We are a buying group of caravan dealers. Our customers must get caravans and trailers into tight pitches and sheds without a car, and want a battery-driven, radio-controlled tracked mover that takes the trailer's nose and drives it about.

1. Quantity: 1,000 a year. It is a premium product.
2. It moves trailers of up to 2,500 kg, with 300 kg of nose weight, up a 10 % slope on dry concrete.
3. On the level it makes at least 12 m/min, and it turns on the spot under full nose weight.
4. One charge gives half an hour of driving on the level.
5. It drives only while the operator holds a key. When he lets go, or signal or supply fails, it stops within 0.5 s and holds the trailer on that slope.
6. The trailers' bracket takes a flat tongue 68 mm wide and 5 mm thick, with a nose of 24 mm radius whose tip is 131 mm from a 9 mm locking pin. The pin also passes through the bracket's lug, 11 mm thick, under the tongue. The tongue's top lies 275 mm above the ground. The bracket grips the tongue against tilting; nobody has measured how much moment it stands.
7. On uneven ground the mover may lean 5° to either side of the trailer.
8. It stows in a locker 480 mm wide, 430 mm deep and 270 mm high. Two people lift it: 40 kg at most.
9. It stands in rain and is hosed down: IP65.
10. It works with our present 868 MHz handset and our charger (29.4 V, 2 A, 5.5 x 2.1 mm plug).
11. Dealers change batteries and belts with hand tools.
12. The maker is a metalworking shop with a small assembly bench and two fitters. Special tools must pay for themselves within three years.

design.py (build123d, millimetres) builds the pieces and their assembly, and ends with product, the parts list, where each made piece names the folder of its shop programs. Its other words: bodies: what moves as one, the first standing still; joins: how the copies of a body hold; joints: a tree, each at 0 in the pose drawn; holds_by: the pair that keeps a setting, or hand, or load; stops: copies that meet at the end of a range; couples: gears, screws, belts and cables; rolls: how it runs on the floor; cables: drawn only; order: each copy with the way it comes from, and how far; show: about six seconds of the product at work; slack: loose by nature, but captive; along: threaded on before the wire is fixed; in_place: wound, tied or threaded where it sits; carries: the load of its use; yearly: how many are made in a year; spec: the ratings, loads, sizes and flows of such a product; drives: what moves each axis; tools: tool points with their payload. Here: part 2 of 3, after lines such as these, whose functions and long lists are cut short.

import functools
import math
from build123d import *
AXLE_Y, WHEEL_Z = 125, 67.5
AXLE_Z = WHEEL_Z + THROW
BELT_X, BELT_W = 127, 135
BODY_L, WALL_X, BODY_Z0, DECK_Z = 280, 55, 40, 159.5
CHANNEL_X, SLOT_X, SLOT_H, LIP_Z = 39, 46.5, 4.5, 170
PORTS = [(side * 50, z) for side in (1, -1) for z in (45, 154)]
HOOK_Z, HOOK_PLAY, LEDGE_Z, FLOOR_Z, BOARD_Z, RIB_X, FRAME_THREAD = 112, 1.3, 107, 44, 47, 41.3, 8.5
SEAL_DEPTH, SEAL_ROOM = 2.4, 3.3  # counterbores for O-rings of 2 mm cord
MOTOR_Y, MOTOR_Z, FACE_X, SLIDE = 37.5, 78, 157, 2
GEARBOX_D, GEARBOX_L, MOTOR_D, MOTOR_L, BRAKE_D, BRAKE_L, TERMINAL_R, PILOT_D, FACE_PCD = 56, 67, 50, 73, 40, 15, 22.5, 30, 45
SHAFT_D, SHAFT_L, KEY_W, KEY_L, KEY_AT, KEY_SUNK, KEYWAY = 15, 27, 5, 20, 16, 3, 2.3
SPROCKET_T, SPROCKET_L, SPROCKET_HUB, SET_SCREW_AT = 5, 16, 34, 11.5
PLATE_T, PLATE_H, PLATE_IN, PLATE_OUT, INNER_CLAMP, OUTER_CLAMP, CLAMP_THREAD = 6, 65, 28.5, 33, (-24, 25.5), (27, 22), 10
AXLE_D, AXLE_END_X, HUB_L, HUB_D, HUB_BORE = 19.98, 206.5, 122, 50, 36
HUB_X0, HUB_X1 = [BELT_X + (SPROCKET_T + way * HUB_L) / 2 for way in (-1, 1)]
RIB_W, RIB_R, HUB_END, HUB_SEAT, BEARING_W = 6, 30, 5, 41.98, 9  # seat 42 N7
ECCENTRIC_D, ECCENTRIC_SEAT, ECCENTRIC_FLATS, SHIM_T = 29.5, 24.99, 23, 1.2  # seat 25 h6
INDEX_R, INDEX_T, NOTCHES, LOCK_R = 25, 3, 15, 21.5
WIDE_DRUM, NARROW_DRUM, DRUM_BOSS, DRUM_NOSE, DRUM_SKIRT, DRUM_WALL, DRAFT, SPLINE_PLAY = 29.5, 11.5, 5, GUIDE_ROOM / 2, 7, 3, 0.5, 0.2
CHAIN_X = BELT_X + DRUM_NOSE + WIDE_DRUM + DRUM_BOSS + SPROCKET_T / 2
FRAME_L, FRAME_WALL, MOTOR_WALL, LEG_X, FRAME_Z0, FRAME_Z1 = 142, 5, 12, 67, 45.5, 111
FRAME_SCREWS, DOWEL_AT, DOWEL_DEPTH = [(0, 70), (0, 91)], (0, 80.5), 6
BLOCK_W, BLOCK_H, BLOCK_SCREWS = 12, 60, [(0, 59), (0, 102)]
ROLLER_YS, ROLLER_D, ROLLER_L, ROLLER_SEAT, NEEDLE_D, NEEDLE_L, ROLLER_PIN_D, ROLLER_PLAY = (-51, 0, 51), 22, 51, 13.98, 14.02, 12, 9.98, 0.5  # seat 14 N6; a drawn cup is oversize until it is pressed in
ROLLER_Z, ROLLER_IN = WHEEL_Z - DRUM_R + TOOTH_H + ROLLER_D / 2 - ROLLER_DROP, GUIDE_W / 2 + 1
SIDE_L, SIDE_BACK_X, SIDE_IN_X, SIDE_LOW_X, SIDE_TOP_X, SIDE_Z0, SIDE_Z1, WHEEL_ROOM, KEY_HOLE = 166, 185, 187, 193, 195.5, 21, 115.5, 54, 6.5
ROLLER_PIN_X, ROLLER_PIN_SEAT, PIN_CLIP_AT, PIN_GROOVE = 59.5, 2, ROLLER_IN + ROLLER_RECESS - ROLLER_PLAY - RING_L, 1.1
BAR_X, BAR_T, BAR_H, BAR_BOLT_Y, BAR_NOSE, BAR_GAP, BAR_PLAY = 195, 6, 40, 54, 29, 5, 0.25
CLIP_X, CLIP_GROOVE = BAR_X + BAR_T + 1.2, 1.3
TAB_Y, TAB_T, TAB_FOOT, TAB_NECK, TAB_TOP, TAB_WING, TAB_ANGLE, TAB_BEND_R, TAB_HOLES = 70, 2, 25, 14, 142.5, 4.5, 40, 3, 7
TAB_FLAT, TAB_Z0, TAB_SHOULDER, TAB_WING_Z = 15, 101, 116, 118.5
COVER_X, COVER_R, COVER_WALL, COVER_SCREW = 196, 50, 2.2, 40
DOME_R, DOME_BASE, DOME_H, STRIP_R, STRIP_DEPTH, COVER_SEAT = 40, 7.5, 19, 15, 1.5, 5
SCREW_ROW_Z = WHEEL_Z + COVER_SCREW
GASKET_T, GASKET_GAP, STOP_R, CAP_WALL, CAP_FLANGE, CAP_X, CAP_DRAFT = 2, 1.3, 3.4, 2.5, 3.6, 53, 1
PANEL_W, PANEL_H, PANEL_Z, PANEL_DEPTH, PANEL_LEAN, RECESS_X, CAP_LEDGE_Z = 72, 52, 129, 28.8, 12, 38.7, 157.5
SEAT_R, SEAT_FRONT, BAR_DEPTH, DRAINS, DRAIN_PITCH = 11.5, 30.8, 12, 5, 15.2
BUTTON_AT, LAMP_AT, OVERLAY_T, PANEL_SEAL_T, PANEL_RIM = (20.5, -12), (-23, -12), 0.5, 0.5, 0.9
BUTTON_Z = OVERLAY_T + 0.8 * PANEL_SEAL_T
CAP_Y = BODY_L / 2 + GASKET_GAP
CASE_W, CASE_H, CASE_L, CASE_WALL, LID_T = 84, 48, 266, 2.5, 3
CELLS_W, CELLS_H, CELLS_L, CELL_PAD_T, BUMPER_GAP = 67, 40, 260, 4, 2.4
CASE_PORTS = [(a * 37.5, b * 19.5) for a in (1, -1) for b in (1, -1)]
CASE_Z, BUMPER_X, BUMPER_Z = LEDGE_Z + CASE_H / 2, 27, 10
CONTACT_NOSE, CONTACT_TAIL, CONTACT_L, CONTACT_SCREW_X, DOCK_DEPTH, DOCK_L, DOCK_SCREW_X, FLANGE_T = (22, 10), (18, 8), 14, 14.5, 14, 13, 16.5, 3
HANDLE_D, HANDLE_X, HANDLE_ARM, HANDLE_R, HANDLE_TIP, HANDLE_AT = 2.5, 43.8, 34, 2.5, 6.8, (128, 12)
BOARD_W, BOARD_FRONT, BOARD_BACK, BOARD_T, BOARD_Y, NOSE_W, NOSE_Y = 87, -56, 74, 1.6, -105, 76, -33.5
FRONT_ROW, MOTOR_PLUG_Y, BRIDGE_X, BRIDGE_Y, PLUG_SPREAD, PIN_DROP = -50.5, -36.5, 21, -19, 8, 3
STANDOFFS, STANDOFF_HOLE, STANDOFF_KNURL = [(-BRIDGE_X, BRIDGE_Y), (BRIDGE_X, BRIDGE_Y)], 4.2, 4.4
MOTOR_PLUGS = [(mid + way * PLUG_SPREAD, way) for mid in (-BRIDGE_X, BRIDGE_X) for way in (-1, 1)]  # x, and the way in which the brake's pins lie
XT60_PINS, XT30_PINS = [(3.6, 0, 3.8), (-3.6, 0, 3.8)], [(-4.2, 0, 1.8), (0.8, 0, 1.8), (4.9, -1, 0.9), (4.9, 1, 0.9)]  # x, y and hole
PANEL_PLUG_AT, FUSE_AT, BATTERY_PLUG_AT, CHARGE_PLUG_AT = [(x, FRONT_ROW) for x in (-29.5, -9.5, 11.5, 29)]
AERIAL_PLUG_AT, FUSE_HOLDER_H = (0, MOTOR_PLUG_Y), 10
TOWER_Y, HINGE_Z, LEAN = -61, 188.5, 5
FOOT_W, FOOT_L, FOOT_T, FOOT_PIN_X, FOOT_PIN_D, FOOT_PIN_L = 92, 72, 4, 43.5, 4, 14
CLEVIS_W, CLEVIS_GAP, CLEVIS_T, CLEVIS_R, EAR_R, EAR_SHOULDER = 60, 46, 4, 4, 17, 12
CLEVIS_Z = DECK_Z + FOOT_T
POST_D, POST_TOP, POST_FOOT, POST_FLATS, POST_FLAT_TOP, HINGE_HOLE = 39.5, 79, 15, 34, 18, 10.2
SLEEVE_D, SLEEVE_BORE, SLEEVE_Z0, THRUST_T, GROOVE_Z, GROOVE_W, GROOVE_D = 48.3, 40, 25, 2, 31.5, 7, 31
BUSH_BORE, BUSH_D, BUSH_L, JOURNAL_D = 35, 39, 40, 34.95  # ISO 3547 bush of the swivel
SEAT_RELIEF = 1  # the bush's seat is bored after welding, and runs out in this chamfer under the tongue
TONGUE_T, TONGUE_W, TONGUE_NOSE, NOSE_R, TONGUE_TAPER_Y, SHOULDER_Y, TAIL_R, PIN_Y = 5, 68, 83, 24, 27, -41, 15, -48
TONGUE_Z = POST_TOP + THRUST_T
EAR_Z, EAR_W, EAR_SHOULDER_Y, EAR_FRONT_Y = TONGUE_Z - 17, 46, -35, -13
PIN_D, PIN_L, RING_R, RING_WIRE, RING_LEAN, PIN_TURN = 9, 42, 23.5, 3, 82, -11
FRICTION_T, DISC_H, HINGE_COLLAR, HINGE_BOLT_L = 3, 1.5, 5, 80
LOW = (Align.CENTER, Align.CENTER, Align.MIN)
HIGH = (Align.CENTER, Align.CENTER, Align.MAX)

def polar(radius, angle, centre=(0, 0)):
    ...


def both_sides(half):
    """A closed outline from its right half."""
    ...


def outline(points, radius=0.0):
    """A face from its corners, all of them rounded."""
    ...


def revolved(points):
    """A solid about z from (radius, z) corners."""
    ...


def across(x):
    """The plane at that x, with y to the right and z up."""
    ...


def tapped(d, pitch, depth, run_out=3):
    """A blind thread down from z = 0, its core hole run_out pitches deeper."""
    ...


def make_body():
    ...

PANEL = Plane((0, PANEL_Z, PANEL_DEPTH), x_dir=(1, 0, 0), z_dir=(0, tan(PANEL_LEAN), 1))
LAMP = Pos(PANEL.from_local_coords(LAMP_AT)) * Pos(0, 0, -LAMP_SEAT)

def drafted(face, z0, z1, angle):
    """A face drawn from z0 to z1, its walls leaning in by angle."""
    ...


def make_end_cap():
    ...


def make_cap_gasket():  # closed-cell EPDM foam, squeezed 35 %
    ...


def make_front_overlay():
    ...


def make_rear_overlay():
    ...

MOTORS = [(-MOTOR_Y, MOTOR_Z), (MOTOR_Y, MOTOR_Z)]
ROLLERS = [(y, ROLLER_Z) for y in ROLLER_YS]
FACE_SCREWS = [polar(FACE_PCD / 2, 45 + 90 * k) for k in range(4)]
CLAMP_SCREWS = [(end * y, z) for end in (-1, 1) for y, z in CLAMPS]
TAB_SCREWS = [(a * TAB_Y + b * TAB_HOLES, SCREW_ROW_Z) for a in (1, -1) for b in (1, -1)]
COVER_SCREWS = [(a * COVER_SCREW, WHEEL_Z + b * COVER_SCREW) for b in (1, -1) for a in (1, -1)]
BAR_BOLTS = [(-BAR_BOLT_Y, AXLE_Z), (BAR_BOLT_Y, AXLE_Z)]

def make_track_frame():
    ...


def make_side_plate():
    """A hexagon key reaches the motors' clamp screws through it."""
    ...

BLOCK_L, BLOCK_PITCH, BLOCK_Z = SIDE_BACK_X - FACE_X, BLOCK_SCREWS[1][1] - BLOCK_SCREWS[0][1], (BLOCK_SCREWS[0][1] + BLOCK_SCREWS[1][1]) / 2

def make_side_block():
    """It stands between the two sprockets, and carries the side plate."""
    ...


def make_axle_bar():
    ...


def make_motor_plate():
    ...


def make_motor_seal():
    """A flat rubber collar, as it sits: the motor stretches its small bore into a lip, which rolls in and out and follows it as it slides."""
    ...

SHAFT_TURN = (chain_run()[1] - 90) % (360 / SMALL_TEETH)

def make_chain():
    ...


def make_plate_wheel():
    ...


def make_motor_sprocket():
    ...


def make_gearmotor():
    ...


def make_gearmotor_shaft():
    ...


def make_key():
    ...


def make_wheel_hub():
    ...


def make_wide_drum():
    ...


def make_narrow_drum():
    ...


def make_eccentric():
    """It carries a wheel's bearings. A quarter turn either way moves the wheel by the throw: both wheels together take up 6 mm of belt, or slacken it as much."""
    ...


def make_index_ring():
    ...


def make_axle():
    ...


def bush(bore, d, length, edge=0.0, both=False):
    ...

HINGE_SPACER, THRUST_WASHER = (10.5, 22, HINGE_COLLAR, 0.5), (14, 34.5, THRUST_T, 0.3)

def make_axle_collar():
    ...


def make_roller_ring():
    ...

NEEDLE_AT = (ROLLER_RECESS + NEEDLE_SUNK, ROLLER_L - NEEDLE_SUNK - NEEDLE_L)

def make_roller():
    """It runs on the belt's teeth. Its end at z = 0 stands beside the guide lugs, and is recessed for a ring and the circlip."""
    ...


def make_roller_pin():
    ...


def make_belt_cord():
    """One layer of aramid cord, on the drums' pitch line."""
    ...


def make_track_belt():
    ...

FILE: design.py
def tab_foot_face():
    with BuildSketch(mode=Mode.PRIVATE) as sketch:
        with Locations((0, TAB_Z0 - SCREW_ROW_Z)):
            RectangleRounded(TAB_FOOT, TAB_SHOULDER - TAB_Z0, 1.5, align=(Align.CENTER, Align.MIN))
        Rectangle(TAB_NECK, TAB_WING_Z - SCREW_ROW_Z, align=(Align.CENTER, Align.MIN))
        with GridLocations(2 * TAB_HOLES, 0, 2, 1):
            Circle(2.25, mode=Mode.SUBTRACT)
    return sketch.face()


def make_guide_tab():
    """Drawn on its back, its holes on y = 0; the blade's edges are bent away from the belt."""
    flat, inner, outer = TAB_FLAT / 2, TAB_BEND_R, TAB_BEND_R + TAB_T
    centre, way = (flat, outer), polar(TAB_WING, TAB_ANGLE)
    a, b = polar(outer, TAB_ANGLE - 90, centre), polar(inner, TAB_ANGLE - 90, centre)
    with BuildPart() as part:
        with BuildSketch(Plane.XZ.offset(SCREW_ROW_Z - TAB_TOP)):
            with BuildLine():
                Polyline((flat, TAB_T), (0, TAB_T), (0, 0), (flat, 0))
                RadiusArc((flat, 0), a, -outer)
                Polyline(a, (a[0] + way[0], a[1] + way[1]), (b[0] + way[0], b[1] + way[1]), b)
                RadiusArc(b, (flat, TAB_T), inner)
            make_face()
            mirror(about=Plane.YZ)
        extrude(amount=TAB_TOP - TAB_WING_Z)
        extrude(tab_foot_face(), amount=TAB_T)
    return part.part


# Side cover, drawn on its rim: x along the track, y up, z outward

def cover_form(inset):
    """Rim, flange, dome and sunk strip, swept round both wheels."""
    rim, floor = COVER_R - inset, DOME_H - STRIP_DEPTH - inset
    base, crest = (DOME_R - 0.45 * inset, DOME_BASE - inset), (STRIP_R + 1.5 + 0.3 * inset, DOME_H - inset)
    with BuildSketch(Plane.YZ, mode=Mode.PRIVATE) as section:
        with BuildLine():
            Polyline((0, floor), (0, 0), (rim, 0), (rim - 0.2, DOME_BASE - 1.5 - inset), base)
            RadiusArc(base, crest, inset - 36)
            Polyline(crest, (crest[0] - 1.5, floor), (0, floor))
        make_face()
        fillet([v for v in section.vertices() if v.Y > 1 and v.X > rim - 1], 3 - inset)
        fillet([v for v in section.vertices() if v.Y > floor + 1], 1.5)
    face = Plane.YZ * section.sketch_local.face()
    with BuildPart(mode=Mode.PRIVATE) as part:
        extrude(face, amount=AXLE_Y, both=True)
        revolve(Pos(-AXLE_Y, 0, 0) * face, Axis((-AXLE_Y, 0, 0), (0, 0, 1)), 180)
        add(Rot(0, 0, 180) * part.part)
    return part.part


def tab_pockets(inset):
    block = drafted(outline(both_sides([(15.5 - inset, 33 + inset), (15.5 - inset, COVER_R + 0.3 - inset)]), 3 - inset), 0, DOME_BASE + 1 - inset, 2)
    return [Pos(x, 0, 0) * block for x in (-TAB_Y, TAB_Y)]


@functools.cache
def cover_room():
    with BuildPart(mode=Mode.PRIVATE) as part:
        add([cover_form(COVER_WALL), *tab_pockets(COVER_WALL)])
        with Locations(*[(y, z - WHEEL_Z, COVER_SEAT + 0.5) for y, z in COVER_SCREWS]):  # walls of the screws' wells
            Cone(7.2, 7.6, DOME_H, align=LOW, mode=Mode.SUBTRACT)
        with Locations((-TAB_Y, COVER_R - 1), (TAB_Y, COVER_R - 1)):  # notches for the guide tabs
            Box(TAB_FOOT + 1, 6, SIDE_TOP_X + TAB_T + 0.3 - COVER_X, align=LOW)
    return part.part


def make_side_cover():
    with BuildPart() as part:
        add([cover_form(0), *tab_pockets(0)])
        add(cover_room(), mode=Mode.SUBTRACT)
        for y, z in COVER_SCREWS:
            foot = (SIDE_TOP_X if z > WHEEL_Z else SIDE_LOW_X) - COVER_X
            with Locations((y, z - WHEEL_Z)):
                add(revolved([(0, foot), (4.2, foot), (4.35, COVER_SEAT - 2), (6.3, COVER_SEAT - 2), (6.45, DOME_BASE), (5.8, DOME_BASE + 1), (0, DOME_BASE + 1)]))
                add(revolved([(0, foot), (2.15, foot), (2.25, COVER_SEAT), (4.2, COVER_SEAT), (4.4, DOME_BASE + 1), (5.6, DOME_BASE + 1), (6, DOME_H), (0, DOME_H)]), mode=Mode.SUBTRACT)
    return part.part


# Battery, drawn along z

def case_section():
    x, y, (px, py) = CASE_W / 2 - CASE_WALL, CASE_H / 2 - CASE_WALL, CASE_PORTS[0]
    half = [(px - 3.3, -y), (px - 3.3, 3.3 - py), (x, 3.3 - py), (x, py - 3.3), (px - 3.3, py - 3.3), (px - 3.3, y)]
    with BuildSketch(mode=Mode.PRIVATE) as sketch:
        RectangleRounded(CASE_W, CASE_H, 3)
        add(outline(both_sides(half), 0.8), mode=Mode.SUBTRACT)
    return sketch.face()


def make_battery_case():
    with BuildPart() as part:
        extrude(case_section(), amount=CASE_L / 2, both=True)
        with Locations(*[Rot(0, turn, 0) * Pos(x, y, CASE_L / 2) for x, y in CASE_PORTS for turn in (0, 180)]):
            add(tapped(3, 0.5, 9), mode=Mode.SUBTRACT)
        with Locations(Location((0, HANDLE_AT[1], -HANDLE_AT[0]), (0, 90, 0))):
            Cylinder(1.6, CASE_W, mode=Mode.SUBTRACT)
    return part.part


CONTACT_SCREWS = [(-CONTACT_SCREW_X, BUMPER_Z), (CONTACT_SCREW_X, BUMPER_Z)]


def lid(contact):
    with BuildPart() as part:
        with BuildSketch():
            RectangleRounded(CASE_W, CASE_H, 3)
            if contact:
                with Locations((0, BUMPER_Z)):
                    RectangleRounded(CONTACT_TAIL[0] + 0.4, CONTACT_TAIL[1] + 0.4, 1, mode=Mode.SUBTRACT)
                with Locations(*CONTACT_SCREWS):  # M3
                    Circle(1.5, mode=Mode.SUBTRACT)
        extrude(amount=LID_T)
        with Locations(*[(x, y, LID_T) for x, y in CASE_PORTS]):
            CounterSinkHole(1.7, 3.4, counter_sink_angle=90)
    return part.part


def make_battery_front():
    return lid(True)


def make_battery_back():
    return lid(False)


def flange(screw_x, hole):
    with BuildPart(mode=Mode.PRIVATE) as part:
        add(block(2 * screw_x + 7, 13, FLANGE_T, 2))
        with GridLocations(2 * screw_x, 0, 2, 1):
            Hole(hole / 2)
    return part.part


def make_battery_contact():
    with BuildPart() as part:
        add([flange(CONTACT_SCREW_X, 3.4), block(*CONTACT_NOSE, CONTACT_L, 1), Pos(0, 0, -LID_T) * block(*CONTACT_TAIL, LID_T, 1)])
        chamfer(part.faces().sort_by(Axis.Z)[-1].edges(), 0.8)
    return part.part


def make_battery_dock():
    """The battery's contact runs into it as the pack is pushed home."""
    floor = CAP_Y + DOCK_DEPTH - CASE_L / 2 - LID_T - CONTACT_L - 1
    with BuildPart() as part:
        add([flange(DOCK_SCREW_X, 3.1), block(CONTACT_NOSE[0] + 3, CONTACT_NOSE[1] + 3, DOCK_L, 2)])
        add(Pos(0, 0, floor) * block(CONTACT_NOSE[0] - 0.04, CONTACT_NOSE[1] - 0.04, DOCK_L, 1), mode=Mode.SUBTRACT)
        chamfer(part.faces().sort_by(Axis.Z)[-1].inner_wires()[0].edges(), 0.9)
    return part.part


def make_battery_handle():
    with BuildPart() as part:
        with BuildLine() as path:
            FilletPolyline(*both_sides([(HANDLE_X - HANDLE_TIP, 0), (HANDLE_X, 0), (HANDLE_X, -HANDLE_ARM)]), radius=HANDLE_R)
        with BuildSketch(across(HANDLE_X - HANDLE_TIP)):
            Circle(HANDLE_D / 2)
        sweep(path=path.wire())
    return part.part


def block(length, width, height, radius):
    with BuildPart() as part:
        with BuildSketch():
            RectangleRounded(length, width, radius)
        extrude(amount=height)
    return part.part


def make_cell_block():
    return block(CELLS_W, CELLS_H, CELLS_L, 3)


def make_bumper():
    with BuildPart() as part:
        Cone(4.2, 5, 3, align=HIGH)
    return part.part


# Controller, plugs and panel parts

def board_face():
    """The board's nose, with the fuse and all plugs, stands out of the body in front of the axle."""
    return outline(both_sides([(NOSE_W / 2, BOARD_FRONT), (NOSE_W / 2, NOSE_Y), (BOARD_W / 2, NOSE_Y), (BOARD_W / 2, BOARD_BACK)]), 1)


def make_controller():
    holes = [*[(x, y, STANDOFF_HOLE) for x, y in STANDOFFS], (*FUSE_AT, 2.4), *[(BATTERY_PLUG_AT[0] + x, FRONT_ROW + y, d) for x, y, d in XT60_PINS],
             *[(at + way * x, MOTOR_PLUG_Y + y, d) for at, way in MOTOR_PLUGS for x, y, d in XT30_PINS]]
    with BuildPart() as part:
        with BuildSketch():
            add(board_face())
            for x, y, d in holes:
                with Locations((x, y)):
                    Circle(d / 2, mode=Mode.SUBTRACT)
        extrude(amount=BOARD_T)
    return part.part


def make_standoff():
    with BuildPart() as part:
        add(revolved([(1.5, FLOOR_Z - BOARD_Z), (2.75, FLOOR_Z - BOARD_Z), (2.75, 0), (STANDOFF_KNURL / 2, 0), (STANDOFF_KNURL / 2, 1.5), (1.5, 1.5)]))
    return part.part


def make_thermal_pad():  # squeezed from 3.5 to the standoffs' 3 mm
    with BuildPart() as part:
        add(block(78, 24, 3.5, 1))
        with GridLocations(2 * BRIDGE_X, 0, 2, 1):
            Hole(3.5)
    return part.part


def make_fuse():  # ISO 8820-3 type C
    with BuildPart() as part:
        add(block(19.1, 5.1, 12.3, 1))
        with GridLocations(9.3, 0, 2, 1):
            Box(5.2, 0.64, 6.5, align=HIGH)
    return part.part


def make_fuse_holder():
    with BuildPart() as part:
        add(block(20, 6, FUSE_HOLDER_H, 0.5))
        with Locations((0, 0, FUSE_HOLDER_H)):
            with GridLocations(9.3, 0, 2, 1):
                Box(5.2, 0.6, 7, align=HIGH, mode=Mode.SUBTRACT)
    return part.part


def keyed_face(length, width):
    """A plug's outline, one end cut off at the corners so that it goes in one way only."""
    x, y, cut = length / 2, width / 2, width / 4
    return outline([(-x, -y), (x - cut, -y), (x, cut - y), (x, y - cut), (x - cut, y), (-x, y)])


def socket(length, width, height, pins=()):
    with BuildPart() as part:
        extrude(keyed_face(length, width), amount=height)
        for x, y, hole in pins:
            with Locations((x, y)):
                Cylinder(hole / 2 - 0.15, PIN_DROP, align=HIGH)
        extrude(Pos(0, 0, height / 3) * keyed_face(length - 1.6, width - 1.6), amount=height, mode=Mode.SUBTRACT)
    return part.part


def plug(length, width, height):
    with BuildPart() as part:
        extrude(Pos(0, 0, height / 3) * keyed_face(length - 1.56, width - 1.56), amount=height * 2 / 3)
        extrude(Pos(0, 0, height) * keyed_face(length, width), amount=height * 2 / 3)
    return part.part


XT60, XT30, XH4, XH2 = (15.6, 8.2, 12), (13.6, 5.6, 9), (12.4, 5.8, 7), (7.4, 5.8, 7)


def make_power_button():
    with BuildPart() as part:
        add(revolved([(0, -20), (5.5, -20), (5.5, -12), (6, -12), (6, 0), (7.5, 0), (7.5, 0.4), (5.5, 1.2), (4.3, 1.3), (4.3, 1), (4, 1), (4, 1.4), (0, 1.6)]))
    return part.part


JACK_PLUG = Location((0, 0, XH2[2] - 18), (0, 180, 0))


def make_charge_socket():  # 5.5 x 2.1 barrel socket under a rubber cap, with a header for its lead
    with BuildPart() as part:
        add(revolved([(0, -18), (4.5, -18), (4.5, -12), (6, -12), (6, 0), (8, 0), (8, 2), (6.5, 2), (6.5, 5), (5, 6), (0, 6)]))
        extrude(JACK_PLUG * Pos(0, 0, XH2[2] / 3) * keyed_face(XH2[0] - 1.6, XH2[1] - 1.6), amount=XH2[2], mode=Mode.SUBTRACT)
    return part.part


def make_lamp():
    with BuildPart() as part:
        Cylinder(1.9, 1, align=LOW)
        Cylinder(1.5, 5.16, align=LOW)
        fillet(part.edges().sort_by(Axis.Z)[-1], 1.35)
        Box(3, 0.5, 4, align=HIGH)
    return part.part


def make_aerial():  # film aerial stuck inside the seat
    with BuildPart() as part:
        with BuildSketch():
            Circle(SEAT_R - CAP_WALL)
            Circle(SEAT_R - CAP_WALL - 0.6, mode=Mode.SUBTRACT)
            Rectangle(7, 2 * SEAT_R, align=(Align.CENTER, Align.MAX), mode=Mode.INTERSECT)
        extrude(amount=22)
    return part.part


# Tower

def foot_face():
    with BuildSketch(mode=Mode.PRIVATE) as sketch:
        RectangleRounded(FOOT_W, FOOT_L, 2)
        with GridLocations(2 * FOOT_PIN_X + 4, 0, 2, 1):  # two notches take the pins at any pitch
            SlotCenterToCenter(5, FOOT_PIN_D + 0.3, mode=Mode.SUBTRACT)
    return sketch.face()


def make_tower_foot():
    with BuildPart() as part:
        extrude(foot_face(), amount=FOOT_T)
    return part.part


def ear_face(z0, hinge):
    """A clevis ear from z0 up: square shoulders, then tapered to a round top about the hinge."""
    with BuildSketch(mode=Mode.PRIVATE) as sketch:
        corner = (CLEVIS_W / 2, hinge - EAR_SHOULDER)
        touch = polar(EAR_R, math.degrees(math.acos(EAR_R / math.hypot(corner[0], EAR_SHOULDER)) - math.atan2(EAR_SHOULDER, corner[0])), (0, hinge))
        with BuildLine():
            Polyline(*both_sides([touch, corner, (corner[0], z0)]))
            ThreePointArc(touch, (0, hinge + EAR_R), (-touch[0], touch[1]))
        make_face()
    return sketch.face()


def make_clevis():
    high, outer = HINGE_Z - CLEVIS_Z, CLEVIS_GAP / 2 + CLEVIS_T
    with BuildPart() as part:
        with BuildSketch(Plane.YZ):
            RectangleRounded(2 * outer, 4 * high, CLEVIS_R + CLEVIS_T, align=(Align.CENTER, Align.MIN))
            with Locations((0, CLEVIS_T)):
                RectangleRounded(CLEVIS_GAP, 4 * high, CLEVIS_R, align=(Align.CENTER, Align.MIN), mode=Mode.SUBTRACT)
        extrude(amount=CLEVIS_W, both=True)
        extrude(Plane.XZ * ear_face(0, high), amount=2 * outer, both=True, mode=Mode.INTERSECT)
        with Locations(Location((0, 0, high), (90, 0, 0))):
            Cylinder(HINGE_HOLE / 2, 3 * outer, mode=Mode.SUBTRACT)
    return part.part


def make_post():
    """Its origin is on the hinge; the ball end clears the clevis when it folds."""
    r, journal = POST_D / 2, JOURNAL_D / 2
    with BuildPart() as part:
        with BuildSketch(Plane.XZ):
            with BuildLine():
                end = (math.sqrt(r**2 - POST_FOOT**2), -POST_FOOT)
                Polyline((r, 0), (r, GROOVE_Z - GROOVE_W / 2), (GROOVE_D / 2, GROOVE_Z - GROOVE_W / 2), (GROOVE_D / 2, GROOVE_Z + GROOVE_W / 2), (journal, GROOVE_Z + GROOVE_W / 2),
                         (journal, POST_TOP - 1), (journal - 1, POST_TOP), (0, POST_TOP), (0, -POST_FOOT), end)
                RadiusArc(end, (r, 0), -r)
            make_face()
        revolve(axis=Axis.Z)
        with Locations(*[(0, side * (POST_FLATS / 2 + 5), POST_FLAT_TOP) for side in (1, -1)]):
            Box(POST_D, 10, POST_D, align=HIGH, mode=Mode.SUBTRACT)
        Cylinder(HINGE_HOLE / 2, 2 * POST_D, rotation=(90, 0, 0), mode=Mode.SUBTRACT)
    return part.part


SLEEVE_L, SLEEVE_SCREWS = TONGUE_Z - SLEEVE_Z0, (-90, 30, 150)


def make_sleeve():
    r, bore, seat = SLEEVE_D / 2, SLEEVE_BORE / 2, BUSH_D / 2
    with BuildPart() as part:  # the bush's seat, 39 H7
        add(revolved([(bore + 0.5, 0), (r - 0.5, 0), (r, 0.5), (r, SLEEVE_L - 0.5), (r - 0.5, SLEEVE_L), (seat + SEAT_RELIEF, SLEEVE_L), (seat, SLEEVE_L - SEAT_RELIEF),
                      (seat, SLEEVE_L - BUSH_L), (bore, SLEEVE_L - BUSH_L - 2), (bore, 0.5)]))
        with Locations(*[Rot(0, 0, a) * Location((0, 0, GROOVE_Z - SLEEVE_Z0), (0, 90, 0)) for a in SLEEVE_SCREWS]):
            Cylinder(3, SLEEVE_D, align=LOW, mode=Mode.SUBTRACT)
    return part.part


def tongue_face():
    """The plate that slides into the trailer's bracket, with a tail for the linchpin."""
    half, nose = TONGUE_W / 2, (0, TONGUE_NOSE - NOSE_R)
    dy = nose[1] - TONGUE_TAPER_Y
    touch = polar(NOSE_R, math.degrees(math.acos(NOSE_R / math.hypot(half, dy)) - math.atan2(dy, half)), nose)
    with BuildSketch(mode=Mode.PRIVATE) as sketch:
        with BuildLine():
            right = [touch, (half, TONGUE_TAPER_Y), (half, SHOULDER_Y), (TAIL_R, SHOULDER_Y), (TAIL_R, PIN_Y)]
            Polyline(*right)
            Polyline(*[(-x, y) for x, y in right])
            ThreePointArc(touch, (0, TONGUE_NOSE), (-touch[0], touch[1]))
            ThreePointArc((TAIL_R, PIN_Y), (0, PIN_Y - TAIL_R), (-TAIL_R, PIN_Y))
        make_face()
        fillet([v for v in sketch.vertices() if abs(v.Y - TONGUE_TAPER_Y) < 0.01], 80)
        fillet([v for v in sketch.vertices() if abs(v.Y - SHOULDER_Y) < 0.01], 2)
        Circle(6, mode=Mode.SUBTRACT)
        with Locations((0, PIN_Y)):
            Circle(5, mode=Mode.SUBTRACT)
    return sketch.face()


def make_tongue():
    with BuildPart() as part:
        extrude(tongue_face(), amount=TONGUE_T, dir=(0, 0, 1))
    return part.part


def lower_ear_face():
    with BuildSketch(mode=Mode.PRIVATE) as sketch:
        with BuildLine():
            Polyline(*both_sides([(TAIL_R, PIN_Y), (TAIL_R, EAR_SHOULDER_Y), (EAR_W / 2, EAR_SHOULDER_Y), (EAR_W / 2, EAR_FRONT_Y)]))
            ThreePointArc((TAIL_R, PIN_Y), (0, PIN_Y - TAIL_R), (-TAIL_R, PIN_Y))
        make_face()
        fillet([v for v in sketch.vertices() if abs(v.Y - EAR_SHOULDER_Y) < 0.01], 3)
        Circle(SLEEVE_D / 2, mode=Mode.SUBTRACT)
        with Locations((0, PIN_Y)):
            Circle(5, mode=Mode.SUBTRACT)
    return sketch.face()


def make_lower_ear():
    with BuildPart() as part:
        extrude(lower_ear_face(), amount=TONGUE_T, dir=(0, 0, 1))
    return part.part


def make_thrust_washer():
    return bush(*THRUST_WASHER)


def make_hinge_spacer():
    return bush(*HINGE_SPACER)


RING_PLACE = Location((0, 0, 8), (RING_LEAN, 0, 0)) * Pos(0, -RING_R, 0)

def make_linchpin():
    r = PIN_D / 2
    with BuildPart() as part:
        add(revolved([(0, 10.5), (6.3, 10.5), (7, 9.8), (7, 0), (r, 0), (r, 1.5 - PIN_L), (r - 1, -PIN_L), (0, -PIN_L)]))
        with Locations(RING_PLACE):
            Torus(RING_R, RING_WIRE / 2 + 0.05, mode=Mode.SUBTRACT)
    return part.part


def make_linchpin_ring():
    with BuildPart() as part:
        Torus(RING_R, RING_WIRE / 2)
    return part.part


def make_disc_spring():
    t, rise = 1, DISC_H - 1
    with BuildPart() as part:
        add(revolved([(5.1, 0), (5.6, 0), (14, rise), (14, DISC_H), (13.5, DISC_H), (5.1, t)]))
    return part.part


# Standard parts

def keyed_head(points, key, top, depth):
    with BuildPart() as part:
        add(revolved(points))
        with BuildSketch(Plane.XY.offset(top)):
            RegularPolygon(key / 2, 6, major_radius=False)
        extrude(amount=-depth, mode=Mode.SUBTRACT)
    return part.part


def shank(d, length):
    return [(0, -length), (d / 2 - d / 10, -length), (d / 2, d / 10 - length)]


def make_cap_screw(d, length):
    head, key = {4: (3.5, 3), 6: (5, 5)}[d]
    return keyed_head([*shank(d, length), (d / 2, 0), (head, 0), (head, 0.9 * d), (head - d / 10, d), (0, d)], key, d, 0.55 * d)


def make_countersunk_screw(d, length):
    return keyed_head([*shank(d, length), (d / 2, -0.62 * d), (1.12 * d, 0), (0, 0)], d / 2 + 0.5, 0, 0.44 * d)


def make_button_screw(d, length):
    head, high = 0.95 * d, 0.55 * d
    return keyed_head([*shank(d, length), (d / 2, 0), (head, 0), (head, 0.15 * high), (0.88 * head, 0.45 * high), (0.68 * head, 0.78 * high), (0.42 * head, high), (0, high)], d / 2 + 0.5, high, 0.6 * high)


def make_pan_screw(d, length, head, high, point=False):
    tip = [(0, -length), (0.1 * d, -length), (d / 2, 0.8 * d - length)] if point else shank(d, length)
    with BuildPart() as part:
        add(revolved([*tip, (d / 2, 0), (head / 2, 0), (head / 2, 0.45 * high), (0.43 * head, 0.78 * high), (0.3 * head, high), (0, high)]))
        with Locations((0, 0, high)):  # cross recess
            for turn in (0, 90):
                Box(0.52 * head, 0.1 * head, 0.6 * high, rotation=(0, 0, turn), align=HIGH, mode=Mode.SUBTRACT)
    return part.part


def make_dowel(d, length):
    with BuildPart() as part:
        Cylinder(d / 2, length, align=LOW)
        chamfer(part.edges().filter_by(GeomType.CIRCLE), 0.5)
    return part.part


def make_set_screw(d, length):
    return keyed_head([*shank(d, length), (d / 2, 0), (0, 0)], d / 2, 0, 3)


def hexagon(flats, height):
    with BuildPart(mode=Mode.PRIVATE) as part:
        with BuildSketch():
            RegularPolygon(flats / 2, 6, major_radius=False)
        extrude(amount=height)
        add(revolved([(0, 0), (0.6 * flats, 0), (0.6 * flats, height - 0.07 * flats), (0.48 * flats, height), (0, height)]), mode=Mode.INTERSECT)
    return part.part


def make_bolt(d, length):
    with BuildPart() as part:
        add(hexagon(*{6: (10, 4), 8: (13, 5.3), 10: (16, 6.4)}[d]))
        add(revolved([*shank(d, length), (d / 2, 0), (0, 0)]))
    return part.part


def make_lock_nut():
    with BuildPart() as part:
        add([hexagon(16, 8.4), revolved([(0, 8), (7.5, 8), (7.5, 10.4), (6.4, 11.4), (0, 11.4)])])
        Hole(5)
    return part.part


def make_panel_nut():
    with BuildPart() as part:
        add(hexagon(14, 2.5))
        Hole(6)
    return part.part


def make_grooved_pin():
    with BuildPart() as part:
        add(revolved([*shank(FOOT_PIN_D, FOOT_PIN_L), (FOOT_PIN_D / 2, 0), (3.6, 0), (3.3, 1.1), (2.1, 2.1), (0, 2.5)]))
    return part.part


def make_circlip(groove, t, width, lug=2.4):
    with BuildPart() as part:
        with BuildSketch():
            with Locations((0, -0.2 * width)):
                Circle(groove / 2 + 0.8 * width)
            with Locations(*[(way * (lug + 0.8), groove / 2 + lug - 0.4) for way in (-1, 1)]):
                Circle(lug)
                Circle(0.4 * lug, mode=Mode.SUBTRACT)
            Circle(groove / 2, mode=Mode.SUBTRACT)
            Rectangle(2, groove, align=(Align.CENTER, Align.MIN), mode=Mode.SUBTRACT)
        extrude(amount=t)
    return part.part


def make_o_ring(bore):
    with BuildPart() as part:
        Torus(bore / 2 + 1, 1)
    return part.part


def lying(x, y, z, turn=0):
    """A piece whose z points to the right, x to the rear and y up."""
    return across(x).location * Location((y, z), turn)


if __name__ == "__main__":
    SIDES = [Location(), Rot(0, 0, 180)]  # the left track unit is the right one turned round
    ENDS = [side * Location((0, -CAP_Y, 0), (90, 0, 0)) for side in SIDES]
    sides = lambda piece, places: [side * place * piece for side in SIDES for place in places]
    at_x = lambda x, places: [lying(x, y, z) for y, z in places]
    WHEELS, AXLES = [[(-AXLE_Y, z), (AXLE_Y, z)] for z in (WHEEL_Z, AXLE_Z)]
    FLIP = Rot(0, 180, 0)
    SHAFTS = [lying(FACE_X, y, z, math.copysign(1, y) * SHAFT_TURN) for y, z in MOTORS]
    SPROCKET_AT = CHAIN_X - SPROCKET_T / 2 - FACE_X
    CLIPPED = HUB_X0 + HUB_END, HUB_X1 - HUB_END
    BEARINGS = [lying(x, y, z) for y, z in WHEELS for x in (HUB_X0, HUB_X1 - BEARING_W)]
    PLATES = [lying(FACE_X, y, z, 180 * (y < 0)) for y, z in MOTORS]
    back_to_back = lambda x, places: [place for at in places for place in (lying(BELT_X - x, *at) * FLIP, lying(BELT_X + x, *at))]
    two_a_roller = lambda *xs: [place for places in zip(*[back_to_back(x, ROLLERS) for x in xs]) for place in places]
    PANELS = [end * PANEL.location for end in ENDS]
    BATTERY = Location((0, 0, CASE_Z), (90, 0, 0))
    LIDS = [BATTERY * Pos(0, 0, CASE_L / 2), BATTERY * FLIP * Pos(0, 0, CASE_L / 2)]
    HANDLE_HANG = math.degrees(math.asin((CASE_L / 2 + LID_T + HANDLE_D / 2 - HANDLE_AT[0]) / HANDLE_ARM))
    on_board = lambda x, y: Pos(x, BOARD_Y + y, BOARD_Z + BOARD_T)
    HINGE = Pos(0, TOWER_Y, HINGE_Z)
    POST = HINGE * Rot(0, LEAN, 0)
    PIN = POST * Location((0, PIN_Y, TONGUE_Z + TONGUE_T), (0, 0, PIN_TURN))
    hinge_at = lambda y, way: HINGE * Location((0, way * y, 0), (-way * 90, 0, 0))
    EAR_Y = CLEVIS_GAP / 2 + CLEVIS_T
    DOCK, CONTACT = ENDS[0] * Pos(0, CASE_Z + BUMPER_Z, DOCK_DEPTH) * FLIP, LIDS[0] * Pos(0, 0, LID_T)
    MOTOR_SOCKETS = [on_board(x, MOTOR_PLUG_Y) * Rot(0, 0, 180 * (way < 0)) for x, way in MOTOR_PLUGS]
    BOARD_SCREWS = [Pos(x, BOARD_Y + y, BODY_Z0) * FLIP for x, y in STANDOFFS]
    belt, cord, cap, gasket, axle, chain = make_track_belt(), make_belt_cord(), make_end_cap(), make_cap_gasket(), make_axle(), make_chain()
    motor_socket, motor_plug, charge_plug, lid_screw, bumper = socket(*XT30, XT30_PINS), plug(*XT30), plug(*XH2), make_countersunk_screw(3, 10), make_bumper()
    standoff, board_seal, board_screw, contact_screw, dock_screw = make_standoff(), bush(3.1, 7.5, 1), make_button_screw(3, 10), make_button_screw(3, 6), make_pan_screw(2.9, 9.5, 5.5, 2.4, True)
    panel_nut, foot_pin, disc, sleeve_screw = make_panel_nut(), make_grooved_pin(), make_disc_spring(), make_pan_screw(6, 8, 12, 4.6)
    hinge_washer, friction_washer, panel_seal, cell_pad = bush(10.5, 20, 2), bush(10.5, 32, FRICTION_T), bush(12, 15, PANEL_SEAL_T), block(60, 15, CELL_PAD_T, 1)

    assembly = Compound(children=[
        Location() * make_body(),  # Body-1
        *[end * cap for end in ENDS],  # End cap
        *[end * Pos(0, 0, -(GASKET_T + GASKET_GAP) / 2) * gasket for end in ENDS],  # Cap gasket
        *sides(make_cap_screw(4, 16), [ENDS[0] * Pos(x, z, CAP_FLANGE) for x, z in PORTS]),  # Cap screw
        PANELS[0] * make_front_overlay(),  # Front overlay-1
        PANELS[1] * make_rear_overlay(),  # Rear overlay-1
        PANELS[0] * Pos(*BUTTON_AT, BUTTON_Z) * make_power_button(),  # Power button-1
        PANELS[1] * Pos(*BUTTON_AT, BUTTON_Z) * make_charge_socket(),  # Charge socket-1
        *[panel * Pos(*BUTTON_AT, (OVERLAY_T + BUTTON_Z - PANEL_SEAL_T) / 2) * panel_seal for panel in PANELS],  # Panel seal
        *[panel * Pos(*BUTTON_AT, -CAP_WALL * math.cos(math.radians(PANEL_LEAN))) * FLIP * panel_nut for panel in PANELS],  # Panel nut
        ENDS[0] * LAMP * Pos(0, 0, -1) * make_lamp(),  # Lamp-1
        ENDS[0] * Location((0, 131, SEAT_FRONT - SEAT_R), (-90, 0, 0)) * make_aerial(),  # Aerial-1
        *sides(make_track_frame(), [Location()]),  # Track frame
        *sides(make_cap_screw(6, 12), at_x(WALL_X + FRAME_WALL, FRAME_SCREWS)),  # Frame screw
        *sides(make_dowel(5, 16), at_x(WALL_X - DOWEL_DEPTH, [DOWEL_AT])),  # Frame dowel
        *sides(make_motor_seal(), at_x(WALL_X + 0.1, MOTORS)),  # Motor seal
        *sides(make_motor_plate(), PLATES),  # Motor plate
        *sides(make_countersunk_screw(5, 12), [plate * Pos(*at, PLATE_T) for plate in PLATES for at in FACE_SCREWS]),  # Plate screw
        *sides(bush(6.4, 12, 1.6), at_x(FACE_X + PLATE_T, CLAMP_SCREWS)),  # Clamp washer
        *sides(make_cap_screw(6, 16), at_x(FACE_X + PLATE_T + 1.6, CLAMP_SCREWS)),  # Clamp screw
        *sides(make_gearmotor(), at_x(FACE_X, MOTORS)),  # Gearmotor
        *sides(make_gearmotor_shaft(), SHAFTS),  # Gearmotor shaft
        *sides(make_key(), [shaft * Pos(0, SHAFT_D / 2 - KEY_SUNK, KEY_AT) for shaft in SHAFTS]),  # Key
        *sides(make_motor_sprocket(), [shaft * Pos(0, 0, SPROCKET_AT) for shaft in SHAFTS]),  # Motor sprocket
        *sides(make_set_screw(5, 6), [shaft * Location((0, SHAFT_D / 2 - KEY_SUNK + KEY_W + 6, SPROCKET_AT + SET_SCREW_AT), (-90, 0, 0)) for shaft in SHAFTS]),  # Set screw
        *sides(chain, [lying(CHAIN_X, *WHEELS[0]) * FLIP, lying(CHAIN_X, *WHEELS[1])]),  # Chain
        *[lying(0, y, z) * axle for y, z in AXLES],  # Axle
        *sides(make_o_ring(20), at_x(WALL_X - SEAL_DEPTH / 2, AXLES)),  # Axle seal
        *sides(make_axle_collar(), at_x(WALL_X, AXLES)),  # Axle collar
        *sides(make_eccentric(), at_x(HUB_X0, WHEELS)),  # Eccentric
        *sides(make_wheel_hub(), at_x(HUB_X0, WHEELS)),  # Wheel hub
        *sides(bush(25, 30, BEARING_W), BEARINGS),  # Wheel bearing inner
        *sides(bush(30.3, 42, BEARING_W, 0.3, True), BEARINGS),  # Wheel bearing outer
        *sides(make_wide_drum(), back_to_back(DRUM_NOSE, WHEELS)),  # Wide drum
        *sides(make_plate_wheel(), at_x(CHAIN_X, WHEELS)),  # Plate wheel
        *sides(make_narrow_drum(), [place for at in WHEELS for place in (lying(CLIPPED[0] - DRUM_SKIRT, *at), lying(CLIPPED[1] + DRUM_SKIRT, *at) * FLIP)]),  # Narrow drum
        *sides(make_circlip(47, 2, 5.1), [lying(x, y, z) for y, z in WHEELS for x in (CLIPPED[0] - 2, CLIPPED[1])]),  # Hub circlip
        *sides(bush(25, 30, SHIM_T), at_x(HUB_X1, WHEELS)),  # Axle shim
        *sides(make_index_ring(), at_x(HUB_X1 + SHIM_T, AXLES)),  # Index ring
        *sides(make_roller_pin(), at_x(ROLLER_PIN_X, ROLLERS)),  # Roller pin
        *sides(make_roller(), back_to_back(ROLLER_IN, ROLLERS)),  # Roller
        *sides(bush(10.03, NEEDLE_D, NEEDLE_L), two_a_roller(*[ROLLER_IN + z for z in NEEDLE_AT])),  # Roller bearing
        *sides(make_circlip(9.6, 1, 1.8, 1.6), back_to_back(PIN_CLIP_AT - 1, ROLLERS)),  # Roller circlip
        *sides(make_roller_ring(), two_a_roller(PIN_CLIP_AT, ROLLER_IN + ROLLER_L + ROLLER_PLAY)),  # Roller ring
        *sides(make_side_block(), [lying(FACE_X, 0, BLOCK_Z)]),  # Side block
        *sides(make_side_plate(), [Location()]),  # Side plate
        *sides(make_countersunk_screw(8, 50), [lying(x, *at) for x, at in zip((BAR_X, SIDE_TOP_X), BLOCK_SCREWS)]),  # Block screw
        *sides(bush(6.4, 12, 1.6), at_x(SIDE_LOW_X, ROLLERS)),  # Roller washer
        *sides(make_bolt(6, 16), at_x(SIDE_LOW_X + 1.6, ROLLERS)),  # Roller bolt
        *sides(make_axle_bar(), [lying(BAR_X + BAR_T, *AXLES[0]) * FLIP, lying(BAR_X, *AXLES[1])]),  # Axle bar
        *sides(make_bolt(8, 16), at_x(BAR_X + BAR_T, BAR_BOLTS)),  # Bar bolt
        *sides(make_cap_screw(4, 8), at_x(BAR_X + BAR_T, [(y + LOCK_R, z) for y, z in AXLES])),  # Lock screw
        *sides(bush(20, 28, 1), at_x(BAR_X + BAR_T, AXLES)),  # Circlip shim
        *sides(make_circlip(19, 1.2, 2.6), [lying(CLIP_X, y, z, 90) for y, z in AXLES]),  # Axle circlip
        *[lying(x, 0, WHEEL_Z) * belt for x in (BELT_X, -BELT_X)],  # Track belt
        *[lying(x, 0, WHEEL_Z) * cord for x in (BELT_X, -BELT_X)],  # Belt cord
        *sides(make_guide_tab(), at_x(SIDE_TOP_X, [(-TAB_Y, SCREW_ROW_Z), (TAB_Y, SCREW_ROW_Z)])),  # Guide tab
        *sides(make_cap_screw(4, 10), at_x(SIDE_TOP_X + TAB_T, TAB_SCREWS)),  # Tab screw
        *sides(make_side_cover(), [lying(COVER_X, 0, WHEEL_Z)]),  # Side cover
        *sides(make_cap_screw(4, 14), at_x(COVER_X + COVER_SEAT, COVER_SCREWS)),  # Cover screw
        BATTERY * make_battery_case(),  # Battery case-1
        BATTERY * Pos(0, CASE_WALL - (CASE_H - CELLS_H) / 2, -CELLS_L / 2) * make_cell_block(),  # Cell block-1
        *[place * cell_pad for place in (*[end * Pos(0, -BUMPER_Z) * FLIP for end in LIDS], *[Pos(0, y, LEDGE_Z + CASE_WALL + CELLS_H) for y in (-CELLS_L / 3, CELLS_L / 3)])],  # Cell pad
        LIDS[0] * make_battery_front(),  # Battery front-1
        LIDS[1] * make_battery_back(),  # Battery back-1
        *[place * Pos(x, y, LID_T) * lid_screw for place in LIDS for x, y in CASE_PORTS],  # Battery screw
        CONTACT * Pos(0, BUMPER_Z) * make_battery_contact(),  # Battery contact-1
        *[CONTACT * Pos(*at, FLANGE_T) * contact_screw for at in CONTACT_SCREWS],  # Contact screw
        DOCK * make_battery_dock(),  # Battery dock-1
        *[DOCK * Pos(x, 0, FLANGE_T) * dock_screw for x in (-DOCK_SCREW_X, DOCK_SCREW_X)],  # Dock screw
        *[place * Pos(x, BUMPER_Z, LID_T) * FLIP * bumper for place in LIDS for x in (-BUMPER_X, BUMPER_X)],  # Bumper
        BATTERY * Location((0, HANDLE_AT[1], -HANDLE_AT[0]), (HANDLE_HANG, 0, 0)) * make_battery_handle(),  # Battery handle-1
        Pos(0, BOARD_Y, BOARD_Z) * make_controller(),  # Controller-1
        Pos(0, BOARD_Y + BRIDGE_Y, FLOOR_Z - 0.25) * make_thermal_pad(),  # Thermal pad-1
        *[Pos(x, BOARD_Y + y, BOARD_Z) * standoff for x, y in STANDOFFS],  # Standoff
        *[place * board_seal for place in BOARD_SCREWS],  # Board seal
        *[place * Pos(0, 0, 1) * board_screw for place in BOARD_SCREWS],  # Board screw
        on_board(*FUSE_AT) * make_fuse_holder(),  # Fuse holder-1
        on_board(*FUSE_AT) * Pos(0, 0, FUSE_HOLDER_H) * make_fuse(),  # Fuse-1
        on_board(*BATTERY_PLUG_AT) * socket(*XT60, XT60_PINS),  # Battery socket-1
        on_board(*BATTERY_PLUG_AT) * plug(*XT60),  # Battery plug-1
        *[place * motor_socket for place in MOTOR_SOCKETS],  # Motor socket
        *[place * motor_plug for place in MOTOR_SOCKETS],  # Motor plug
        on_board(*PANEL_PLUG_AT) * socket(*XH4),  # Panel header-1
        on_board(*PANEL_PLUG_AT) * plug(*XH4),  # Panel plug-1
        on_board(*CHARGE_PLUG_AT) * socket(*XH2),  # Charge header-1
        *[place * charge_plug for place in (on_board(*CHARGE_PLUG_AT), PANELS[1] * Pos(*BUTTON_AT, BUTTON_Z) * JACK_PLUG)],  # Charge plug
        Pos(0, TOWER_Y, DECK_Z) * make_tower_foot(),  # Tower foot-1
        Pos(0, TOWER_Y, CLEVIS_Z) * make_clevis(),  # Clevis-1
        *[Pos(x, TOWER_Y, LIP_Z) * foot_pin for x in (FOOT_PIN_X, -FOOT_PIN_X)],  # Foot pin
        POST * make_post(),  # Post-1
        *[hinge_at(POST_FLATS / 2 + k * FRICTION_T, way) * friction_washer for way in (-1, 1) for k in (0, 1)],  # Friction washer
        *[hinge_at(EAR_Y + 2 * k * DISC_H, 1) * Rot(0, 180 * k, 0) * disc for k in (0, 1)],  # Disc spring
        hinge_at(EAR_Y, -1) * make_hinge_spacer(),  # Hinge spacer-1
        *[place * hinge_washer for place in (hinge_at(EAR_Y + HINGE_COLLAR, -1), hinge_at(EAR_Y + 2 * DISC_H, 1))],  # Hinge washer
        hinge_at(EAR_Y + 2 * DISC_H + 2, 1) * make_bolt(10, HINGE_BOLT_L),  # Hinge bolt-1
        hinge_at(EAR_Y + HINGE_COLLAR + 2, -1) * make_lock_nut(),  # Hinge nut-1
        POST * Pos(0, 0, POST_TOP) * make_thrust_washer(),  # Thrust washer-1
        POST * Pos(0, 0, SLEEVE_Z0) * make_sleeve(),  # Sleeve-1
        POST * Pos(0, 0, TONGUE_Z - BUSH_L) * bush(BUSH_BORE, BUSH_D + 0.04, BUSH_L, 0.5, True),  # Swivel bush-1
        POST * Pos(0, 0, TONGUE_Z) * make_tongue(),  # Tongue-1
        POST * Pos(0, 0, EAR_Z) * make_lower_ear(),  # Lower ear-1
        *[POST * Rot(0, 0, a) * Location((SLEEVE_D / 2, 0, GROOVE_Z), (0, 90, 0)) * sleeve_screw for a in SLEEVE_SCREWS],  # Sleeve screw
        PIN * make_linchpin(),  # Linchpin-1
        PIN * RING_PLACE * make_linchpin_ring(),  # Linchpin ring-1
    ])


def copies(name, *numbers):
    return [f"{name}-{n}" for n in numbers]


def every(name, count):
    return copies(name, *range(1, count + 1))


def pair(name, n):
    return copies(name, 2 * n - 1, 2 * n)


def put(names, way, travel):
    return {"put": names, "from": way, "travel": travel}


def made(folder, material, finish, **more):
    return {"folder": folder, "material": material, "finish": finish, **more}


def bought(name, material, finish, grams, **more):
    return {"bought": name, "material": material, "finish": finish, "grams": grams, **more}


def thread(d, pitch, start, end, male=False):
    return {"male": male, "d": d, "pitch": pitch, "from": list(start), "to": list(end)}


# Copies 1 and 2 of a track piece are on the right, 3 and 4 on the left: name, side, end.
CORNERS = {1: ("right front", 1, -1), 2: ("right rear", 1, 1), 3: ("left rear", -1, 1), 4: ("left front", -1, -1)}
ROLLER_NAMES = dict(enumerate([(f"{name} {row} {lane}", side, side * y, side * (BELT_X + way * (ROLLER_IN + ROLLER_L / 2))) for name, side in (("right", 1), ("left", -1))
                               for row, y in zip(("front", "middle", "rear")[::side], ROLLER_YS) for lane, way in (("inner", -1), ("outer", 1))], 1))
UP, DOWN, FRONT, REAR, RIGHT, LEFT = [0, 0, 1], [0, 0, -1], [0, -1, 0], [0, 1, 0], [1, 0, 0], [-1, 0, 0]
POST_AXIS = [math.sin(math.radians(LEAN)), 0, math.cos(math.radians(LEAN))]
TOWER_TOP = [(TONGUE_Z + TONGUE_T) * POST_AXIS[0], TOWER_Y, HINGE_Z + (TONGUE_Z + TONGUE_T) * POST_AXIS[2]]
PANEL_WAYS = [[0, way * PANEL.z_dir.Z, PANEL.z_dir.Y] for way in (-1, 1)]
FOLD = 78.7  # from upright, until the sleeve lies on the deck's pin
GEARMOTOR = ("DC gear motor 24 V 150 W (S2 10 min) 78 rpm with spring-applied holding brake 0.5 N m (coil 20 to 30 V, 8 W), 56 mm three-stage 50:1 planet gear, "
             "sealed to IP65, 15 mm keyed shaft on two ball bearings for 1.4 kN across it")
WHEEL_BEARING = "deep groove ball bearing 6905-2RS, 25 x 42 x 9"
LINCHPIN = "linchpin 9 x 42 with its hinged spring ring, yellow zinc"
SOCKETS = ["Fuse holder-1", "Battery socket-1", "Panel header-1", "Charge header-1", *every("Motor socket", 4)]
ALUMINIUM, STEEL, STAINLESS = "aluminium 6063-T6", "structural steel S355", "stainless steel 304"
TONGUE_STEEL = "wear steel 450 HB"  # weldable quenched plate: the tongue carries the pull's pitching moment into the trailer's bracket


def wheel_steps(n, out):
    """The inner half of a wheel goes on before the belt."""
    back = [-v for v in out]
    rings = lambda k: [f"Wheel bearing outer-{k}", f"Wheel bearing inner-{k}"]
    return [{"group": f"wheel {n}", "steps": [
        {"put": [f"Wheel hub-{n}"]}, put(rings(2 * n - 1), back, 20), put([f"Eccentric-{n}"], out, HUB_L + 5), put(rings(2 * n), out, 20), put([f"Hub circlip-{2 * n - 1}"], back, 10),
        *[put([f"{name}-{2 * n - 1}"], out, HUB_L + 10) for name in ("Narrow drum", "Wide drum")]]},
        put([f"Axle seal-{n}"], out, 160), put([f"Axle collar-{n}"], out, 160), put([f"@wheel {n}"], out, 160)]


def outer_wheel_steps(n, out):
    return [*[put([name], out, 90) for name in (f"Wide drum-{2 * n}", f"Plate wheel-{n}")], {"put": [f"Chain-{n}"], "in_place": "threaded"},
            *[put([name], out, 40) for name in (f"Narrow drum-{2 * n}", f"Hub circlip-{2 * n}", f"Axle shim-{n}", f"Index ring-{n}")]]


def roller_steps(n, out):
    """Odd rollers are the inner ones; odd bearings and rings lie toward the middle of the track."""
    back, (middle_ring, edge_ring) = [-v for v in out], pair("Roller ring", n)
    bearings = [put([name], way, 20) for name, way in zip(pair("Roller bearing", n), (out, back) if n % 2 else (back, out))]
    group = {"group": f"roller {n}", "steps": [{"put": [f"Roller-{n}"]}, *bearings]}
    names = (f"Roller pin-{(n + 1) // 2}", edge_ring, f"@roller {n}", middle_ring, *copies("Roller circlip", n, n + 1)) if n % 2 else (middle_ring, f"@roller {n}", edge_ring)
    return [group, *[put([name], out, 135) for name in names]]


def drive_steps(n):
    """A gearmotor goes in on its plate; its clamp screws are tightened last, when belt and chain are set."""
    _, side, end = CORNERS[n]
    out, way, three = [side, 0, 0], [0, *polar(1, 90 + end * SHAFT_TURN)], range(3 * n - 2, 3 * n + 1)
    return [{"group": f"drive {n}", "steps": [
        {"put": [f"Motor plate-{n}"]}, put([f"Gearmotor-{n}", f"Gearmotor shaft-{n}"], [-side, 0, 0], 40), put(copies("Plate screw", *range(4 * n - 3, 4 * n + 1)), out, 15),
        put([f"Key-{n}"], way, 6), put([f"Motor sprocket-{n}"], out, 25), put([f"Set screw-{n}"], way, 12)]},
        put([f"@drive {n}"], out, 200), put(copies("Clamp washer", *three), out, 30), put(copies("Clamp screw", *three), out, 30)]


def track_steps(n, out):
    two, three, four, six = [range(count * (n - 1) + 1, count * n + 1) for count in (2, 3, 4, 6)]
    each = lambda steps, numbers: [step for k in numbers for step in steps(k, out)]
    return [*each(wheel_steps, two), *each(roller_steps, six[::2]),
            {"group": f"belt {n}", "steps": [{"put": [f"Belt cord-{n}"]}, {"put": [f"Track belt-{n}"], "in_place": "poured"}]}, put([f"@belt {n}"], out, 160),
            *each(outer_wheel_steps, two), *each(roller_steps, six[1::2]),
            put([f"Side block-{n}"], out, 50), put([f"Side plate-{n}"], out, 30), put(pair("Block screw", n), out, 55), put(copies("Roller washer", *three), out, 10), put(copies("Roller bolt", *three), out, 20),
            *[put(pair(name, n), out, 20) for name in ("Axle bar", "Bar bolt", "Circlip shim", "Axle circlip", "Lock screw", "Guide tab")],
            put(copies("Tab screw", *four), out, 15), put([f"Side cover-{n}"], out, 25), put(copies("Cover screw", *four), out, 25)]


def cap_steps(n, out):
    way, back = PANEL_WAYS[n - 1], [-v for v in PANEL_WAYS[n - 1]]
    overlay, fitting = (("Front overlay-1", "Power button-1"), ("Rear overlay-1", "Charge socket-1"))[n - 1]
    fittings = [put([overlay], way, 15), put([f"Panel seal-{n}"], way, 15), put([fitting], way, 30)]
    fittings.append(put([f"Panel nut-{n}"], back, 25))
    if n == 1:
        fittings += [put([name], REAR, 35) for name in ("Lamp-1", "Aerial-1", "Battery dock-1")] + [put(every("Dock screw", 2), REAR, 20)]
        plugs = [{"put": [name], "path": [[0, 0, 15], [0, -70, 0]]} for name in (*every("Motor plug", 4), "Panel plug-1", "Charge plug-1", "Battery plug-1", "Fuse-1")]
    else:
        fittings, plugs = [*fittings, put(["Charge plug-2"], back, 15)], []
    return [{"group": f"cap {n}", "steps": [{"put": [f"End cap-{n}"]}, *fittings]},
            *plugs, put([f"Cap gasket-{n}"], out, 50), put([f"@cap {n}"], out, 70), put(copies("Cap screw", *range(4 * n - 3, 4 * n + 1)), out, 45)]


def lead(d, colour, *points):
    return {"d": d, "finish": f"{colour} rubber", "through": [["frame", list(at), list(way)] for at, way in points]}


def plug_top(at, dx, size):
    """Where a wire enters its plug from above."""
    return (at[0] + dx, BOARD_Y + at[1], BOARD_Z + BOARD_T + size[2] * 5 / 3), DOWN


def motor_leads(n):
    """Two 2.5 mm2 wires from a motor's terminals and a 0.5 mm2 pair from its brake, past the front motors and over the front axle, to its plug."""
    _, side, end = CORNERS[n]
    plug_x, tail_x, leads = side * (BRIDGE_X - end * PLUG_SPREAD), FACE_X - GEARBOX_L - MOTOR_L, []
    for (dx, dy, _), way, brake in zip(XT30_PINS, (-1, 1, -1, 1), (False, False, True, True)):
        at, z = (plug_x - side * end * dx, MOTOR_PLUG_Y + dy), MOTOR_Z + way * (1 if brake else TERMINAL_R)
        start = (side * (tail_x - 5), end * MOTOR_Y - (BRAKE_D / 2 if brake else 3.15), z)
        lane = (0, z + 3 * side) if brake else (side * 4.5, z)
        past = [((lane[0], y, lane[1]), FRONT) for y in (-10, -60)] if end > 0 else [((start[0], -65, z), FRONT)]
        over = [((at[0], -AXLE_Y + 2, AXLE_Z + 22 + dy), FRONT), ((at[0], BOARD_Y + at[1], AXLE_Z + 4), DOWN)]
        leads.append(lead(1.6 if brake else 3, "blue" if brake else "red" if way > 0 else "black", (start, FRONT), *past, *over, plug_top(at, 0, XT30)))
    return leads

def battery_leads(way, colour):
    """4 mm2 wires: from the cells to the lid's contact, and from the dock to the board, bowed so that the cap comes off before the plug is pulled."""
    x, z, dock_y = way * 4, CASE_Z + BUMPER_Z, DOCK_L / 2 - CAP_Y - DOCK_DEPTH
    return [lead(4.4, colour, ((x, -CELLS_L / 2, z), FRONT), ((x, -CASE_L / 2, z), FRONT)),
            lead(4.4, colour, ((x, dock_y, z - CONTACT_NOSE[1] / 2 - 1.5), DOWN), ((x - 6, -CAP_Y - 24, 102), DOWN), plug_top(BATTERY_PLUG_AT, 3.6 * way, XT60))]


def behind_panel(end, at, depth):
    """The place that deep behind a panel, and the way in from there."""
    p, way = PANEL.offset(-depth).from_local_coords(at), PANEL.z_dir
    return (-end * p.X, end * (CAP_Y + p.Z), p.Y), (0, -end * way.Z, -way.Y)


def panel_leads():
    """Each pair has a loop in its cap, so that the cap comes off before the plug is pulled."""
    leads = []
    for way, colour in ((1, "red"), (-1, "black")):
        button = behind_panel(-1, (BUTTON_AT[0] + 2.5 * way, BUTTON_AT[1]), 20 - BUTTON_Z)
        lamp = (LAMP.position.X + 1.25 * way, 5 - CAP_Y - LAMP.position.Z, LAMP.position.Y), REAR
        jack = behind_panel(1, (BUTTON_AT[0] + 1.25 * way, BUTTON_AT[1]), 18 + XH2[2] * 2 / 3 - BUTTON_Z)
        leads += [lead(1.4, colour, button, ((button[0][0], -143, 103), DOWN), ((8, -148, 92 - way), LEFT), ((-16, -148, 82 - way), LEFT), plug_top(PANEL_PLUG_AT, 2.5 + 1.25 * way, XH4)),
                  lead(1.4, colour, lamp, ((lamp[0][0], -152, 107), DOWN), ((-14, -154, 97 - way), RIGHT), ((-7, -162, 90 - way), FRONT), ((-16, -169, 83 - way), LEFT), plug_top(PANEL_PLUG_AT, -2.5 + 1.25 * way, XH4)),
                  lead(1.8, colour, jack, ((jack[0][0], 143, 103), DOWN), ((jack[0][0], 152, 72), DOWN), ((-10, 152, 60 + way), RIGHT), ((way, 150, 75), UP), ((way, 130, 100), FRONT), ((way, -60, 100), FRONT),
                       ((22 + way, -135, 98), FRONT), plug_top(CHARGE_PLUG_AT, 1.25 * way, XH2))]
    return leads


def aerial_lead():
    x, y = AERIAL_PLUG_AT[0], BOARD_Y + AERIAL_PLUG_AT[1]
    return lead(1.13, "grey", ((x, -CAP_Y - SEAT_FRONT + CAP_WALL + 0.6, 133), REAR), ((x, -162, 126), DOWN), ((x - 16, -158, 116), DOWN), ((x, y, 100), DOWN), ((x, y, BOARD_Z + BOARD_T), DOWN))


product = {
    "name": "Robot Trolley tracked caravan mover",
    "yearly": 1000,
    "pieces": {
        "Body": made("body", ALUMINIUM, "#d6d2c8 anodised aluminium"),
        "End cap": made("end_cap", "ASA", "#3a3b3f plastic"),
        "Cap gasket": made("cap_gasket", "foam", "black rubber"),
        "Front overlay": made("front_overlay", "PC", "#c5c8cf plastic"),
        "Rear overlay": made("rear_overlay", "PC", "#c5c8cf plastic"),
        "Track frame": made("track_frame", ALUMINIUM, "aluminium"),
        "Side plate": made("side_plate", ALUMINIUM, "aluminium"),
        "Motor plate": made("motor_plate", STEEL, "zinc steel"),
        "Side block": made("side_block", STEEL, "zinc steel"),
        "Axle bar": made("axle_bar", STEEL, "zinc steel"),
        "Eccentric": made("eccentric", "free-cutting steel 11SMnPb30", "zinc steel"),
        "Index ring": made("index_ring", STEEL, "zinc steel"),
        "Motor sprocket": made("motor_sprocket", "steel C45", "zinc steel"),
        "Plate wheel": made("plate_wheel", "steel C45", "zinc steel"),
        "Axle": made("axle", "hardened shaft steel", "steel"),
        "Axle collar": made("axle_collar", "stainless steel 303", "stainless steel"),
        "Wheel hub": made("wheel_hub", ALUMINIUM, "aluminium"),
        "Wide drum": made("wide_drum", "acetal (POM)", "black plastic"),
        "Narrow drum": made("narrow_drum", "acetal (POM)", "black plastic"),
        "Roller": made("roller", "free-cutting steel 11SMnPb30", "zinc steel"),
        "Roller pin": made("roller_pin", "hardened shaft steel", "steel"),
        "Roller ring": made("roller_ring", "stainless steel 303", "stainless steel"),
        "Track belt": made("track_belt", "rubber NR", "#45474d rubber"),
        "Guide tab": made("guide_tab", "steel C45", "zinc steel"),
        "Side cover": made("side_cover", "ASA", "#35312e plastic"),
        "Battery case": made("battery_case", ALUMINIUM, "aluminium"),
        "Battery front": made("battery_front", "aluminium 5052-H32", "black paint"),
